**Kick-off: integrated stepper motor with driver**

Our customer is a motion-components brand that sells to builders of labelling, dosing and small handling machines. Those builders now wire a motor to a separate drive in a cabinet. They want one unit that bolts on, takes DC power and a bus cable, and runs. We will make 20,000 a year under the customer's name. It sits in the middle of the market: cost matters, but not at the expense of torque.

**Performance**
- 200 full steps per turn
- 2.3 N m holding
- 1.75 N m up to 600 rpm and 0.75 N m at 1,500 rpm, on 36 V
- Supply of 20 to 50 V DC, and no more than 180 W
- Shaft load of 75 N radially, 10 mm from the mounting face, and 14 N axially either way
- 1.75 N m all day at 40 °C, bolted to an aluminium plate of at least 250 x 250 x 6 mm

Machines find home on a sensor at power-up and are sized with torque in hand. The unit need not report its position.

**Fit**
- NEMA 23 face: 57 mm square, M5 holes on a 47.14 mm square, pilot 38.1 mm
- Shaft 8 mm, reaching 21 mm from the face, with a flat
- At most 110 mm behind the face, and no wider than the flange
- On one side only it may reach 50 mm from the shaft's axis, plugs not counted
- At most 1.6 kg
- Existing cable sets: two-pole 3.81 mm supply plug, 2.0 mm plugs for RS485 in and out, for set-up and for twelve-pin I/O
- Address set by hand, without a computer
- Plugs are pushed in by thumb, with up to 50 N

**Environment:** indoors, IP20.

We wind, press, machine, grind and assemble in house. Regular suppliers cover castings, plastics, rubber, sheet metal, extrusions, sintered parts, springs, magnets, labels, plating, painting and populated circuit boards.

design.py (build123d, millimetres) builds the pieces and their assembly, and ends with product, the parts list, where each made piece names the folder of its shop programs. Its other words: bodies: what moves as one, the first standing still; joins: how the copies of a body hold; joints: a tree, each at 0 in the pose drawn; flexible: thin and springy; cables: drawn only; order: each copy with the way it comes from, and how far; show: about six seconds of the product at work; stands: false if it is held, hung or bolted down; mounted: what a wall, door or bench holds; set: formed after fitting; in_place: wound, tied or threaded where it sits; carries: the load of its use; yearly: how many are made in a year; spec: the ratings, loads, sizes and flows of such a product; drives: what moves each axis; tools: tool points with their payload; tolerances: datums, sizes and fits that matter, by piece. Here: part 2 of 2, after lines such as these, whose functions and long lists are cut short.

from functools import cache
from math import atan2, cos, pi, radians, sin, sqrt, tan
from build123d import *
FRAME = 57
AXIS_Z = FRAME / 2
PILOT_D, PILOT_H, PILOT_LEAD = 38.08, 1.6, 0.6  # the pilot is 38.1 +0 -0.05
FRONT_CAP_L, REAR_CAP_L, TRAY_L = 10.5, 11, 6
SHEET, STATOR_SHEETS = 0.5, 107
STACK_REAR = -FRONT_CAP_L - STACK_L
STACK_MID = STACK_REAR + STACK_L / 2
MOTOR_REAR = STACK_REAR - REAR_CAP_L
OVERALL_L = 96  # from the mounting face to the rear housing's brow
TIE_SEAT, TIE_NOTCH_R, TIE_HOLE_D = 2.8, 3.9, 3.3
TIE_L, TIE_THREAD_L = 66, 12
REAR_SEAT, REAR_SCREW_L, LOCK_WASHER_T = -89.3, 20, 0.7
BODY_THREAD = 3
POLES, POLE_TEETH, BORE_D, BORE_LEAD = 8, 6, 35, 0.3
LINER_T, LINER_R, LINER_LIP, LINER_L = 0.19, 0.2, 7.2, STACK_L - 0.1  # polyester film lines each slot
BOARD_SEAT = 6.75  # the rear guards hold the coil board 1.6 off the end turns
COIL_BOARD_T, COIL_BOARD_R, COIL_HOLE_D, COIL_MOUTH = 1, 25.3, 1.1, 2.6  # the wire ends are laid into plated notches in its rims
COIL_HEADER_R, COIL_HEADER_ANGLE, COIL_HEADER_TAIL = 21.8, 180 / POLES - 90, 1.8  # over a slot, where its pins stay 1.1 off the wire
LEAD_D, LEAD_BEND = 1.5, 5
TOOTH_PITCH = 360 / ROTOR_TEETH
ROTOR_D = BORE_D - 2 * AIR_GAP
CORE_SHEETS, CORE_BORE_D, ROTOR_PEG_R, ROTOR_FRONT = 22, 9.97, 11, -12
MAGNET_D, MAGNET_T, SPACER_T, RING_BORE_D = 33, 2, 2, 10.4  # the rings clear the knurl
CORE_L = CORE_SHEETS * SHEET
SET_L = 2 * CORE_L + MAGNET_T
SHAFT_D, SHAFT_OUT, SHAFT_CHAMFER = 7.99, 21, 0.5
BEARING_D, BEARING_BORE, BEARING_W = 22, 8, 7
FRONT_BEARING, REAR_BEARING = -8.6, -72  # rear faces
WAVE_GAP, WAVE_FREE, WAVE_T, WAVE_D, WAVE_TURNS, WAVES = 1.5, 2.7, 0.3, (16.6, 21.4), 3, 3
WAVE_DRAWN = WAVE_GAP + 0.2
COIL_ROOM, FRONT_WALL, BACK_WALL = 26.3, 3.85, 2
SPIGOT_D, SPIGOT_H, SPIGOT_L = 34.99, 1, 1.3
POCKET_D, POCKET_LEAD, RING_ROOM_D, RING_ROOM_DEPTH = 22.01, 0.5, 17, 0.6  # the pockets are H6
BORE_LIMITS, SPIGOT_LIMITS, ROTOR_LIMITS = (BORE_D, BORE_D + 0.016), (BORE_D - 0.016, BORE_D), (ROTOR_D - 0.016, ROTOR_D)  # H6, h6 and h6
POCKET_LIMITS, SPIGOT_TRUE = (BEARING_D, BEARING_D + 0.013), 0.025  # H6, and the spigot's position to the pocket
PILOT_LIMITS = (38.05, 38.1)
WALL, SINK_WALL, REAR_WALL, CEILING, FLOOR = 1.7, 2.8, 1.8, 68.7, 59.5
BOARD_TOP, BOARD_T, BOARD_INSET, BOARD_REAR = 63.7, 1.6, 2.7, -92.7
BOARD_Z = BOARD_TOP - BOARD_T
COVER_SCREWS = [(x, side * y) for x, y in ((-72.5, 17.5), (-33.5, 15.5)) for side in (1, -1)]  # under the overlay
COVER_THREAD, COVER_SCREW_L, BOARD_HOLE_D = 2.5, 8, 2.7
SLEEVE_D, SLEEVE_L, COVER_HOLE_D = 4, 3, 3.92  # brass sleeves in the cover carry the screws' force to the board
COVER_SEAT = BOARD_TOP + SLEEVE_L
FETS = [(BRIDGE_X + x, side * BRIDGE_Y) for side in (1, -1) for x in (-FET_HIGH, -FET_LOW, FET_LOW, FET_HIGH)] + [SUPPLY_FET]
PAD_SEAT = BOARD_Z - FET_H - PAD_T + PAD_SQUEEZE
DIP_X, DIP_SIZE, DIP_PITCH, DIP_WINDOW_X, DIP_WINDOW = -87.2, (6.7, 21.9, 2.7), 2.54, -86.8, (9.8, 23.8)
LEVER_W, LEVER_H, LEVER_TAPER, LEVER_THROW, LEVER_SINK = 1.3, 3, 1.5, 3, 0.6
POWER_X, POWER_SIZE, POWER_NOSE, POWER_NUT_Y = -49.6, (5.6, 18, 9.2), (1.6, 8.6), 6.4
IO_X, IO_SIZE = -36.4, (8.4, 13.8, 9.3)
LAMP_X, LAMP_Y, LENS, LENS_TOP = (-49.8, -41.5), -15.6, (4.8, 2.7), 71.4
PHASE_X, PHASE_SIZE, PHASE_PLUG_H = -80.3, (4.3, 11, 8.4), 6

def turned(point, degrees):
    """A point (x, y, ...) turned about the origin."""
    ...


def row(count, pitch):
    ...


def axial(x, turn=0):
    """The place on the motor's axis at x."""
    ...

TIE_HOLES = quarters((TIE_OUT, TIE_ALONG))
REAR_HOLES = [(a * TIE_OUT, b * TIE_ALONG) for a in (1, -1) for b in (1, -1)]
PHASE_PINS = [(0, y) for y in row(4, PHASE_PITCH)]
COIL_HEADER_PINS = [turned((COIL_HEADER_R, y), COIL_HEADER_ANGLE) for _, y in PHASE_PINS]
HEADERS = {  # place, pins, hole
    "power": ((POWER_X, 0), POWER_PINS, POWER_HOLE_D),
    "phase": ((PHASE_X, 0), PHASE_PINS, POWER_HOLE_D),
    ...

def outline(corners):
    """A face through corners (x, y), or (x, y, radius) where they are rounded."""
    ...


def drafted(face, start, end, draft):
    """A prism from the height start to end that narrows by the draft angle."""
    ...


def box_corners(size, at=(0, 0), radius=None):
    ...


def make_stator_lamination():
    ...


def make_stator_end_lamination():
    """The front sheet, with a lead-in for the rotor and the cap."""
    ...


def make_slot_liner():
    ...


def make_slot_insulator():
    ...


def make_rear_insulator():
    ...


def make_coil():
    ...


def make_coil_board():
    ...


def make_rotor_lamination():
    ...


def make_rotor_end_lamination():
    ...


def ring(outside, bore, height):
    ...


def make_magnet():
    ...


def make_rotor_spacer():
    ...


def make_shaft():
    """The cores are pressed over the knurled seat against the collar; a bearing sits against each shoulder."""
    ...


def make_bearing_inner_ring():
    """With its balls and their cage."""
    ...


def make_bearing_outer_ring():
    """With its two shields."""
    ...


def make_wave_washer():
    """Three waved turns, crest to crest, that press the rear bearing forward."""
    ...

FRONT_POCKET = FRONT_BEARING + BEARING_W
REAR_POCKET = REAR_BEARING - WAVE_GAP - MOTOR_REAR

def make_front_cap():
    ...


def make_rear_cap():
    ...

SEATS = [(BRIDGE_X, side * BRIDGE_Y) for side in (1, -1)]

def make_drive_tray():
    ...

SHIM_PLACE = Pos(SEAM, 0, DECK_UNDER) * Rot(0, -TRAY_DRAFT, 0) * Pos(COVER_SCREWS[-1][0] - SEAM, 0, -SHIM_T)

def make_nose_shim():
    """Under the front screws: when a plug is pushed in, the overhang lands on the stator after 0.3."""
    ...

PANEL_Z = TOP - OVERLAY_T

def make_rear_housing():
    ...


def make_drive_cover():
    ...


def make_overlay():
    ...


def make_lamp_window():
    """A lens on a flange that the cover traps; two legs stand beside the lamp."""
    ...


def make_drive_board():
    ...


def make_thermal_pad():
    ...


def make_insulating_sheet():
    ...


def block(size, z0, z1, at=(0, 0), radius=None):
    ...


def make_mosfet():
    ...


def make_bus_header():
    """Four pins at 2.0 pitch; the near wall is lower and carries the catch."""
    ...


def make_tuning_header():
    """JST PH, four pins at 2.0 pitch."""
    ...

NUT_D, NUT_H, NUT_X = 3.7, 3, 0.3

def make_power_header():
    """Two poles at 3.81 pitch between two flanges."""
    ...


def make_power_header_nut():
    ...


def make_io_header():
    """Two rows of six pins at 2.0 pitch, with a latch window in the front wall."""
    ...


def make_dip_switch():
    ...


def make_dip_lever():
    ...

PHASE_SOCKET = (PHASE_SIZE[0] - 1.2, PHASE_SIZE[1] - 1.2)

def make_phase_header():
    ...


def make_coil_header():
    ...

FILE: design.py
def make_phase_plug():
    wide, long, high = PHASE_SIZE
    top, face = high + PHASE_PLUG_H, wide / 2
    latch = [(face, top - 1), (face + 1.4, top - 1), (face + 1.4, high - 3.8), (face + 0.7, high - 3.8), (face + 0.1, high - 2.55), (face + 0.7, high - 2.55), (face + 0.7, top - 2.2), (face, top - 2.2)]
    with BuildPart() as part:
        add(block((PHASE_SOCKET[0] - 0.1, PHASE_SOCKET[1] - 0.1), 2.1, high))
        add(block((1, 1), 2, high, (wide / 2 - 0.9, long / 2 - 0.9)), mode=Mode.SUBTRACT)
        add(block(PHASE_SIZE, high, top))
        extrude(Plane.XZ * outline(latch), 1.5, both=True)
        with Locations(*[(*at, top) for at in PHASE_PINS]):
            Hole(LEAD_D / 2 + 0.15, 4)
    return part.part


def pan_screw(d, length, head_d, head_h):
    """ISO 7045, cross recess."""
    with BuildPart() as part:
        Cylinder(head_d / 2, head_h, align=(Align.CENTER, Align.CENTER, Align.MIN))
        fillet(part.edges().sort_by(Axis.Z)[-1], head_h / 2)
        Cylinder(d / 2, length, align=(Align.CENTER, Align.CENTER, Align.MAX))
        add([drafted(outline(box_corners(size)), head_h, head_h / 3, 8) for size in ((d, d / 4), (d / 4, d))], mode=Mode.SUBTRACT)
    return part.part


def make_tie_screw():
    return pan_screw(BODY_THREAD, TIE_L, 5.6, 2.4)


def make_rear_screw():
    return pan_screw(BODY_THREAD, REAR_SCREW_L, 5.6, 2.4)


def make_cover_screw():
    return pan_screw(COVER_THREAD, COVER_SCREW_L, 5, 2.1)


def make_cover_sleeve():
    return ring(SLEEVE_D, BOARD_HOLE_D, SLEEVE_L)


def make_spring_washer():
    return ring(5.5, 3.1, LOCK_WASHER_T)


# ---------------------------------------------------------------- assembly

# Cores from the front: (front face, turn). The two cores of a set are half a tooth apart. Both sets are alike, north to the front,
# so that one axial pulse magnetises them; the spacer keeps the one's south from the other's north.
SET_FRONTS = [ROTOR_FRONT, ROTOR_FRONT - SET_L - SPACER_T]
CORES = list(zip([x - k * (CORE_L + MAGNET_T) for x in SET_FRONTS for k in (0, 1)], (0, TOOTH_PITCH / 2) * 2))
COIL_BOARD_X = STACK_REAR - BOARD_SEAT - COIL_BOARD_T
FLIP = Rot(0, 180, 0)
COIL_HEADER_PLACE = axial(COIL_BOARD_X, COIL_HEADER_ANGLE) * Pos(COIL_HEADER_R, 0) * Rot(180, 0, 0)

if __name__ == "__main__":
    stator_sheet, rotor_sheet, rotor_end = make_stator_lamination(), make_rotor_lamination(), make_rotor_end_lamination()
    liner, coil, magnet = make_slot_liner(), make_coil(), make_magnet()
    inner_ring, outer_ring = make_bearing_inner_ring(), make_bearing_outer_ring()
    tie_screw, rear_screw, cover_screw, washer = make_tie_screw(), make_rear_screw(), make_cover_screw(), make_spring_washer()
    bus_header, nut, lever, mosfet = make_bus_header(), make_power_header_nut(), make_dip_lever(), make_mosfet()
    pad, lamp_window, plug, sleeve = make_thermal_pad(), make_lamp_window(), make_phase_plug(), make_cover_sleeve()
    assembly = Compound(children=[
        axial(0) * make_front_cap(),  # Front cap-1
        axial(MOTOR_REAR) * make_rear_cap(),  # Rear cap-1
        axial(-FRONT_CAP_L - SHEET, 90) * make_stator_end_lamination(),  # Stator end lamination-1
        *[axial(-FRONT_CAP_L - k * SHEET, 90 * k) * stator_sheet for k in range(2, STATOR_SHEETS + 1)],  # Stator lamination
        *[axial(STACK_MID - LINER_L / 2, k * 360 / POLES - 90) * liner for k in range(POLES)],  # Slot liner
        axial(-FRONT_CAP_L) * make_slot_insulator(),  # Slot insulator-1
        axial(STACK_REAR) * FLIP * make_rear_insulator(),  # Rear insulator-1
        *[axial(STACK_MID, k * 360 / POLES - 90) * coil for k in range(POLES)],  # Coil
        axial(COIL_BOARD_X) * make_coil_board(),  # Coil board-1
        COIL_HEADER_PLACE * make_coil_header(),  # Coil header-1
        *[axial(-TIE_SEAT) * Pos(*at) * tie_screw for at in TIE_HOLES],  # Tie screw
        axial(0) * make_shaft(),  # Shaft-1
        *[axial(x - SHEET, turn) * rotor_end for x, turn in CORES],  # Rotor end lamination
        *[axial(x - k * SHEET, turn) * rotor_sheet for x, turn in CORES for k in range(2, CORE_SHEETS + 1)],  # Rotor lamination
        *[axial(x - CORE_L - MAGNET_T) * magnet for x in SET_FRONTS],  # Magnet
        axial(SET_FRONTS[1]) * make_rotor_spacer(),  # Rotor spacer-1
        *[axial(x) * inner_ring for x in (FRONT_BEARING, REAR_BEARING)],  # Bearing inner ring
        *[axial(x) * outer_ring for x in (FRONT_BEARING, REAR_BEARING)],  # Bearing outer ring
        axial(REAR_BEARING - WAVE_DRAWN) * make_wave_washer(),  # Wave washer-1
        Location() * make_drive_tray(),  # Drive tray-1
        SHIM_PLACE * make_nose_shim(),  # Nose shim-1
        Pos(0, 0, FLOOR) * make_insulating_sheet(),  # Insulating sheet-1
        *[Pos(*at, PAD_SEAT) * pad for at in SEATS],  # Thermal pad
        Pos(0, 0, BOARD_Z) * make_drive_board(),  # Drive board-1
        *[Pos(*at, BOARD_Z) * FLIP * mosfet for at in FETS],  # MOSFET
        *[Pos(*HEADERS[name][0], BOARD_TOP) * bus_header for name in ("bus in", "bus out")],  # Bus header
        Pos(*HEADERS["tuning"][0], BOARD_TOP) * make_tuning_header(),  # Tuning header-1
        Pos(POWER_X, 0, BOARD_TOP) * make_power_header(),  # Power header-1
        *[Pos(POWER_X + NUT_X, y, BOARD_TOP + POWER_SIZE[2]) * nut for y in row(2, 2 * POWER_NUT_Y)],  # Power header nut
        Pos(IO_X, 0, BOARD_TOP) * make_io_header(),  # IO header-1
        Pos(DIP_X, 0, BOARD_TOP) * make_dip_switch(),  # DIP switch-1
        *[Pos(DIP_X - LEVER_THROW / 2, y, BOARD_TOP + DIP_SIZE[2] - LEVER_SINK) * lever for y in row(8, DIP_PITCH)],  # DIP lever
        Pos(PHASE_X, 0, BOARD_Z) * FLIP * make_phase_header(),  # Phase header-1
        Pos(PHASE_X, 0, BOARD_Z) * FLIP * plug,  # Phase plug-1
        COIL_HEADER_PLACE * plug,  # Phase plug-2
        *[Pos(x, LAMP_Y, BOARD_TOP) * lamp_window for x in LAMP_X],  # Lamp window
        Location() * make_drive_cover(),  # Drive cover-1
        *[Pos(*at, BOARD_TOP) * sleeve for at in COVER_SCREWS],  # Cover sleeve
        *[Pos(*at, COVER_SEAT) * cover_screw for at in COVER_SCREWS],  # Cover screw
        Location() * make_rear_housing(),  # Rear housing-1
        *[axial(REAR_SEAT) * Pos(*at) * FLIP * washer for at in REAR_HOLES],  # Spring washer
        *[axial(REAR_SEAT - LOCK_WASHER_T) * Pos(*at) * FLIP * rear_screw for at in REAR_HOLES],  # Rear screw
        Pos(0, 0, PANEL_Z) * make_overlay(),  # Overlay-1
    ])


def copies(name, count, first=1):
    return [f"{name}-{k}" for k in range(first, first + count)]


def put(names, way, travel):
    return {"put": [names] if isinstance(names, str) else names, "from": way, "travel": travel}


def stacked(sheets):
    """The die presses each sheet's pegs into the one before."""
    return [{"put": sheets[:1]}, *[put(sheet, REAR, 2 * SHEET) for sheet in sheets[1:]]]


FRONT, REAR, UP, DOWN = [1, 0, 0], [-1, 0, 0], [0, 0, 1], [0, 0, -1]
STATOR_STACK = ["Stator end lamination-1", *copies("Stator lamination", STATOR_SHEETS - 1)]
CORE_STACKS = [[f"Rotor end lamination-{k + 1}", *copies("Rotor lamination", CORE_SHEETS - 1, k * (CORE_SHEETS - 1) + 1)] for k in range(len(CORES))]
ROTOR_STACK = [*CORE_STACKS[0], "Magnet-1", *CORE_STACKS[1], "Rotor spacer-1", *CORE_STACKS[2], "Magnet-2", *CORE_STACKS[3]]
ON_TOP = [*copies("Bus header", 2), "Tuning header-1", "IO header-1"]
BEARING_UNIT = "deep-groove ball bearing 608-2Z, 8 x 22 x 7"
POWER_UNIT = "flanged terminal header 3.81 mm 2-pole 8 A with M2 nuts"
DIP_UNIT = "DIP switch 8-way 2.54 mm 24 V 25 mA, tall levers"
SCREW_UNIT = f"pan head screw M3 x {REAR_SCREW_L}, cross recess, with a captive spring washer"
STEEL, CASTING = "electrical steel M400-50A", "aluminium A380"


def phase_lead(start, end, colour):
    """From the plug on the coil board, round a bend behind it, and up between the capacitors to the plug under the drive board."""
    y, low, mated = start[0], AXIS_Z + start[1], PHASE_SIZE[2] + PHASE_PLUG_H
    back, under = COIL_BOARD_X - mated, BOARD_Z - mated
    return {"d": LEAD_D, "finish": f"{colour} plastic", "through": [
        ["frame", [back + 3, y, low], REAR], ["frame", [back, y, low], REAR], ["frame", [back - LEAD_BEND, y, low + LEAD_BEND], UP],
        ["frame", [PHASE_X, end[1], under - 4], UP], ["frame", [PHASE_X, end[1], under + 3], UP]]}


def skin(d, z):
    """A point on a round face; on a lamination it lies on a tooth."""
    return list(turned((d / 2, 0, z), TOOTH_PITCH / 2))


def fit(d, z, limits, **more):
    return {"at": skin(d, z), "size": [round(limit - d, 3) for limit in limits], **more}


def cap_tolerances(face, way, pocket, *others):
    """A cap seats on the stator's face, and its spigot runs true to its bearing pocket."""
    in_pocket = pocket + way * BEARING_W / 2
    return {"datums": [[COIL_ROOM + 1, 0, face], skin(POCKET_D, in_pocket), [*TIE_HOLES[1], face - way]],
            "features": [fit(POCKET_D, in_pocket, POCKET_LIMITS), fit(SPIGOT_D, face + way * SPIGOT_H / 2, SPIGOT_LIMITS, position=SPIGOT_TRUE), *others]}


product = {
    "name": "Integrated NEMA 23 stepper motor with RS485 drive",
    "yearly": 20000,
    "pieces": {
        "Front cap": {"folder": "front_cap", "material": CASTING, "finish": "black paint"},  # the face and the pilot's rim are turned bright after painting
        "Rear cap": {"folder": "rear_cap", "material": CASTING, "finish": "black paint"},
        "Stator lamination": {"folder": "stator_lamination", "material": STEEL, "finish": "#2b2a27 paint"},  # the stack is painted as one, on its outside only
        "Stator end lamination": {"folder": "stator_end_lamination", "material": STEEL, "finish": "#2b2a27 paint"},
        "Slot liner": {"folder": "slot_liner", "material": "PET", "finish": "white plastic"},
        "Slot insulator": {"folder": "slot_insulator", "material": "PA6-GF30", "finish": "white plastic"},
        "Rear insulator": {"folder": "rear_insulator", "material": "PA6-GF30", "finish": "white plastic", "set": True},
        "Coil": {"folder": "coil", "material": "copper", "finish": "copper", "flexible": True},
        "Coil board": {"folder": "coil_board", "material": "FR4", "finish": "green plastic"},
        "Shaft": {"folder": "shaft", "material": "stainless steel 303", "finish": "stainless steel"},
        "Rotor lamination": {"folder": "rotor_lamination", "material": STEEL, "finish": "steel"},
        "Rotor end lamination": {"folder": "rotor_end_lamination", "material": STEEL, "finish": "steel"},
        "Rotor spacer": {"folder": "rotor_spacer", "material": "stainless steel 304", "finish": "stainless steel"},
        "Drive tray": {"folder": "drive_tray", "material": CASTING, "finish": "black paint"},
        "Nose shim": {"folder": "nose_shim", "material": "PET", "finish": "black plastic"},
        "Rear housing": {"folder": "rear_housing", "material": CASTING, "finish": "black paint"},
        "Drive cover": {"folder": "drive_cover", "material": "PC-ABS V0", "finish": "#222325 plastic"},
        "Drive board": {"folder": "drive_board", "material": "FR4", "finish": "green plastic"},
        "Insulating sheet": {"folder": "insulating_sheet", "material": "PET", "finish": "white plastic"},
        "Thermal pad": {"folder": "thermal_pad", "material": "silicone", "finish": "#8fa6c4 rubber"},
        "Lamp window": {"folder": "lamp_window", "material": "PC", "finish": "clear"},
        "Overlay": {"folder": "overlay", "material": "PET", "finish": "#414143 plastic"},
        "Magnet": {"bought": f"NdFeB N35SH ring magnet {MAGNET_D} x {RING_BORE_D} x {MAGNET_T}, axially magnetised", "finish": "nickel", "grams": 11.6,
                   "material": "steel"},
        "Bearing inner ring": {"bought": BEARING_UNIT, "finish": "steel", "material": "bearing steel 100Cr6", "grams": 5},
        "Bearing outer ring": {"bought": BEARING_UNIT, "finish": "steel", "material": "bearing steel 100Cr6", "grams": 7},
        "Wave washer": {"bought": f"crest-to-crest wave spring washer {WAVE_D[1]} x {WAVE_D[0]} x {WAVE_T}, {WAVE_TURNS} turns, for a 608 bearing, {WAVE_FREE} free, 32 N at {WAVE_GAP}",
                        "finish": "blackened steel", "material": "spring steel", "grams": 1, "flexible": True},
        "Tie screw": {"bought": f"pan head through screw M3 x {TIE_L}, cross recess, threaded for {TIE_THREAD_L} mm, with a locking patch", "finish": "zinc steel", "material": "steel", "grams": 3.9,
                      "threads": [{"male": True, "d": BODY_THREAD, "pitch": 0.5, "from": [0, 0, TIE_THREAD_L - TIE_L], "to": [0, 0, -TIE_L]}]},
        "Rear screw": {"bought": SCREW_UNIT, "finish": "blackened steel", "material": "steel", "grams": 1.3,
                       "threads": [{"male": True, "d": BODY_THREAD, "pitch": 0.5, "from": [0, 0, -2 * LOCK_WASHER_T], "to": [0, 0, -REAR_SCREW_L]}]},
        "Spring washer": {"bought": SCREW_UNIT, "finish": "blackened steel", "material": "spring steel", "grams": 0.1},
        "Cover screw": {"bought": f"ISO7045 M2.5x{COVER_SCREW_L}"},  # bought with a locking patch
        "Cover sleeve": {"bought": f"knurled brass compression limiter {SLEEVE_D} x {BOARD_HOLE_D} x {SLEEVE_L}", "finish": "brass", "material": "brass", "grams": 0.2},
        "MOSFET": {"bought": "MOSFET CSD19537Q3 100 V 12 mOhm, 0.3 W at most", "finish": "black plastic", "material": "epoxy", "grams": 0.03},
        "Bus header": {"bought": "latching wire-to-board header 2.0 mm 4-pin 2 A", "finish": "#ece8d8 plastic", "material": "PA6", "grams": 0.4},
        "Tuning header": {"bought": "header JST B4B-PH-K 2.0 mm 4-pin 2 A", "finish": "#d9dadb plastic", "material": "PA6", "grams": 0.2},
        "Power header": {"bought": POWER_UNIT, "finish": "#8d9194 plastic", "material": "PA6", "grams": 1.3},
        "Power header nut": {"bought": POWER_UNIT, "finish": "brass", "material": "brass", "grams": 0.2},
        "IO header": {"bought": "shrouded wire-to-board header 2.0 mm 2 x 6 pins 3 A", "finish": "#e6d3c0 plastic", "material": "PA6", "grams": 0.9},
        "DIP switch": {"bought": DIP_UNIT, "finish": "#1f74b8 plastic", "material": "PA6", "grams": 0.8},
        "DIP lever": {"bought": DIP_UNIT, "finish": "#d5d7da plastic", "material": "PA6", "grams": 0.01},
        "Phase header": {"bought": "keyed power header 2.5 mm 4-pin 8 A", "finish": "black plastic", "material": "PA6", "grams": 0.5},
        "Coil header": {"bought": "keyed power header 2.5 mm 4-pin 8 A, short tails", "finish": "black plastic", "material": "PA6", "grams": 0.5},
        "Phase plug": {"bought": "keyed latching plug 2.5 mm 4-pin 8 A", "finish": "white plastic", "material": "PA6", "grams": 0.7},
    },
    "tolerances": {
        "Front cap": cap_tolerances(-FRONT_CAP_L, -1, FRONT_POCKET, fit(PILOT_D, (PILOT_H - PILOT_LEAD) / 2, PILOT_LIMITS)),
        "Rear cap": cap_tolerances(REAR_CAP_L, 1, REAR_POCKET),
        **{name: {"features": [fit(BORE_D, (SHEET - BORE_LEAD) / 2, BORE_LIMITS)]} for name in ("Stator lamination", "Stator end lamination")},
        # The rim is ground on the journals, and runs true to them within 0.01.
        **{name: {"features": [fit(ROTOR_D, SHEET / 2, ROTOR_LIMITS)]} for name in ("Rotor lamination", "Rotor end lamination")},
    },
    "bodies": {"frame": [], "rotor": ["Shaft-1", *ROTOR_STACK, *copies("Bearing inner ring", 2)]},
    "joins": [  # the sheets of each stack are also interlocked by their pegs, and leave the die as one
        *[[sheet, "Shaft-1", "press"] for stack in CORE_STACKS for sheet in stack],
        *[[CORE_STACKS[k][-1], ring_name, "glue"] for k, ring_name in enumerate(("Magnet-1", "Rotor spacer-1", "Magnet-2"))],
        *[[CORE_STACKS[k + 1][0], ring_name, "glue"] for k, ring_name in enumerate(("Magnet-1", "Rotor spacer-1", "Magnet-2"))],
        *[[name, "Shaft-1", "press"] for name in copies("Bearing inner ring", 2)],
        *[[name, "Coil board-1", "solder"] for name in [*copies("Coil", POLES), "Coil header-1"]],
        ["Rear insulator-1", "Coil board-1", "stake"],
        *[[name, "Drive board-1", "solder"] for name in [*ON_TOP, "Power header-1", "DIP switch-1", "Phase header-1", *copies("MOSFET", len(FETS))]],
        ["Phase plug-1", "Phase header-1", "snap"],
        ["Phase plug-2", "Coil header-1", "snap"],
        *[[name, "Drive cover-1", "press"] for name in copies("Cover sleeve", 4)],
        # Sheet, pads, shim and overlay are self-adhesive. The overlay is peeled off and renewed to open the drive.
        *[[name, "Drive tray-1", "glue"] for name in ["Insulating sheet-1", "Nose shim-1", *copies("Thermal pad", 2)]],
        ["Overlay-1", "Drive cover-1", "glue"],
        ["Overlay-1", "Rear housing-1", "glue"],
    ],
    "joints": [{"name": "shaft", "type": "hinge", "on": "frame", "moves": "rotor", "at": [0, 0, AXIS_Z], "axis": FRONT}],
    # 2.3 N m holding, from 0.35 N m/A, 0.3 ohm and 2 mH a phase. On 36 V the rated 1.75 N m lasts to 600 rpm; above that the supply sets
    # the pull-out torque: 1.1 N m at 1000 rpm, and 0.75 N m (118 W) at the top speed of 1500 rpm, or 1.0 N m on 48 V.
    "drives": [{"joint": "shaft", "by": ["Coil-1", "Magnet-1"], "rated": 1.75, "peak": 2.3, "speed": 9000, "brake": False}],
    "tools": [{"on": "Shaft-1", "at": [SHAFT_OUT, 0, AXIS_Z], "payload_kg": 1.4}],
    # VM: 20 to 50 V, 5 A, from the outside supply by the power header and the fuse; an outside stop button cuts it.
    # A MOSFET in the return line, switched on by +12V, blocks a reversed supply (0.3 W at 5 A).
    # VM is rated in steps: at 56 V the controller closes all four low sides, so that the winding takes the braking energy (3.5 A);
    # the surge diode conducts from 57 V and holds 71 V at 3 A; the capacitors (240 uF) bear 80 V, and the semiconductors 100 V.
    # +12V: 0.1 A from a step-down converter on VM: 15 mA for the four gate drivers, and 50 mA for a second converter.
    # +3V3: 150 mA from that converter, of which the logic, the lamps, the output couplers and a terminated bus take 110.
    # Phases A and B: 5 A rms, 7 A peak, each from a bridge of four MOSFETs by two 0.5 mm2 leads, plugged at both ends, and the coil board to four coils.
    # A TVS array guards the RS485 pair at its headers.
    # Sensors: a shunt under each bridge, read by a Kelvin pair, a divider on VM, and the controller's temperature sensor, which lies 1 mm over the tray.
    # Heat: 21 W at 5 A leave by the flange, and warm the board by 24 K on a plate of 250 x 250 x 6. At rest the current stays full, unless the user halves it (6 W, 17 K in
    # free air). From 75 C on the board the current is turned down, and at 85 C the drive trips.
    # Enable, home and limits come in by the IO header, on 12 to 24 V of either polarity; its outputs can switch an outside brake relay.
    # The motor has no brake, encoder or fan.
    "cables": [phase_lead(*lead) for lead in zip(COIL_HEADER_PINS, PHASE_PINS, ("green", "black", "blue", "red"))],
    "order": [
        {"group": "terminals", "steps": [{"put": ["Coil board-1"]}, put("Coil header-1", REAR, 5)]},
        {"group": "stator", "steps": [  # the interlocked stack is honed and painted before its slots are lined
            *stacked(STATOR_STACK), put(copies("Slot liner", POLES), REAR, 60),
            put("Slot insulator-1", FRONT, 10), put("Rear insulator-1", REAR, 10),
            *[{"put": [name], "in_place": "wound"} for name in copies("Coil", POLES)],
            put("@terminals", REAR, 10)]},  # the wire ends stand aside, and are then pushed into their notches one by one
        *[{"group": f"core {k}", "steps": stacked(sheets)} for k, sheets in enumerate(CORE_STACKS, 1)],
        {"group": "rotor", "steps": [  # a comb in the press takes each core by its teeth and sets its turn; the rim is then ground on the journals
            {"put": ["Shaft-1"]}, *[put(name, REAR, 65) for name in ("@core 1", "Magnet-1", "@core 2", "Rotor spacer-1", "@core 3", "Magnet-2", "@core 4")],
            put(["Bearing inner ring-1", "Bearing outer ring-1"], FRONT, 35), put(["Bearing inner ring-2", "Bearing outer ring-2"], REAR, 12)]},
        {"group": "board", "steps": [
            {"put": ["Drive board-1"]}, put(copies("MOSFET", len(FETS)), DOWN, 5), put(["DIP switch-1", *copies("DIP lever", 8)], UP, 8),
            put(ON_TOP, UP, 12), put(["Power header-1", *copies("Power header nut", 2)], UP, 12), put("Phase header-1", DOWN, 12)]},
        {"group": "tray", "steps": [
            {"put": ["Drive tray-1"]}, put("Insulating sheet-1", UP, 10), put(copies("Thermal pad", 2), UP, 10), put("Nose shim-1", DOWN, 5)]},
        {"group": "drive", "steps": [  # built in the upturned cover, which holds the lamp windows
            {"put": ["Drive cover-1"]}, put(copies("Cover sleeve", 4), DOWN, 10), put(copies("Lamp window", 2), DOWN, 15),
            put("@board", DOWN, 20), put("@tray", DOWN, 20), put(copies("Cover screw", 4), UP, 15), put("Phase plug-1", DOWN, 10)]},
        # A guide pin rises through the rear cap's hole into the shaft's centre hole, and leads the unmagnetised rotor down the bore.
        {"put": ["Rear cap-1"]}, put("Wave washer-1", FRONT, 15), put("@stator", FRONT, 20), put("@rotor", FRONT, 75),
        put("Front cap-1", FRONT, 35), put(copies("Tie screw", 4), FRONT, 70),
        put("@drive", REAR, 60), put("Phase plug-2", REAR, 12), put("Rear housing-1", REAR, 20),
        *[put(list(pair), REAR, 30) for pair in zip(copies("Rear screw", 4), copies("Spring washer", 4))], put("Overlay-1", UP, 8),
    ],
    "show": [
        {"move": {"shaft": 90}, "seconds": 0.8}, {"move": {"shaft": 180}, "seconds": 0.8}, {"move": {"shaft": 360}, "seconds": 1},
        {"move": {"shaft": -180}, "seconds": 1.4}, {"move": {"shaft": 720}, "seconds": 2, "steady": True},
    ],
    "carries": [{"on": ["Shaft-1"], "newtons": 75}],
    "stands": False,
    "mounted": ["Front cap-1"],
    "spec": {"grams": 1400, "size": [OVERALL_L + SHAFT_OUT, FRAME, None], "mates": [["Front cap-1", "NEMA 23"]], "volts": 36, "watts": 180, "ip": 20,
             "loads": [{"on": "Shaft-1", "newtons": 75, "way": DOWN, "at": [10, 0, AXIS_Z]}, {"joint": "shaft", "newton_metres": 2.3}]},
}
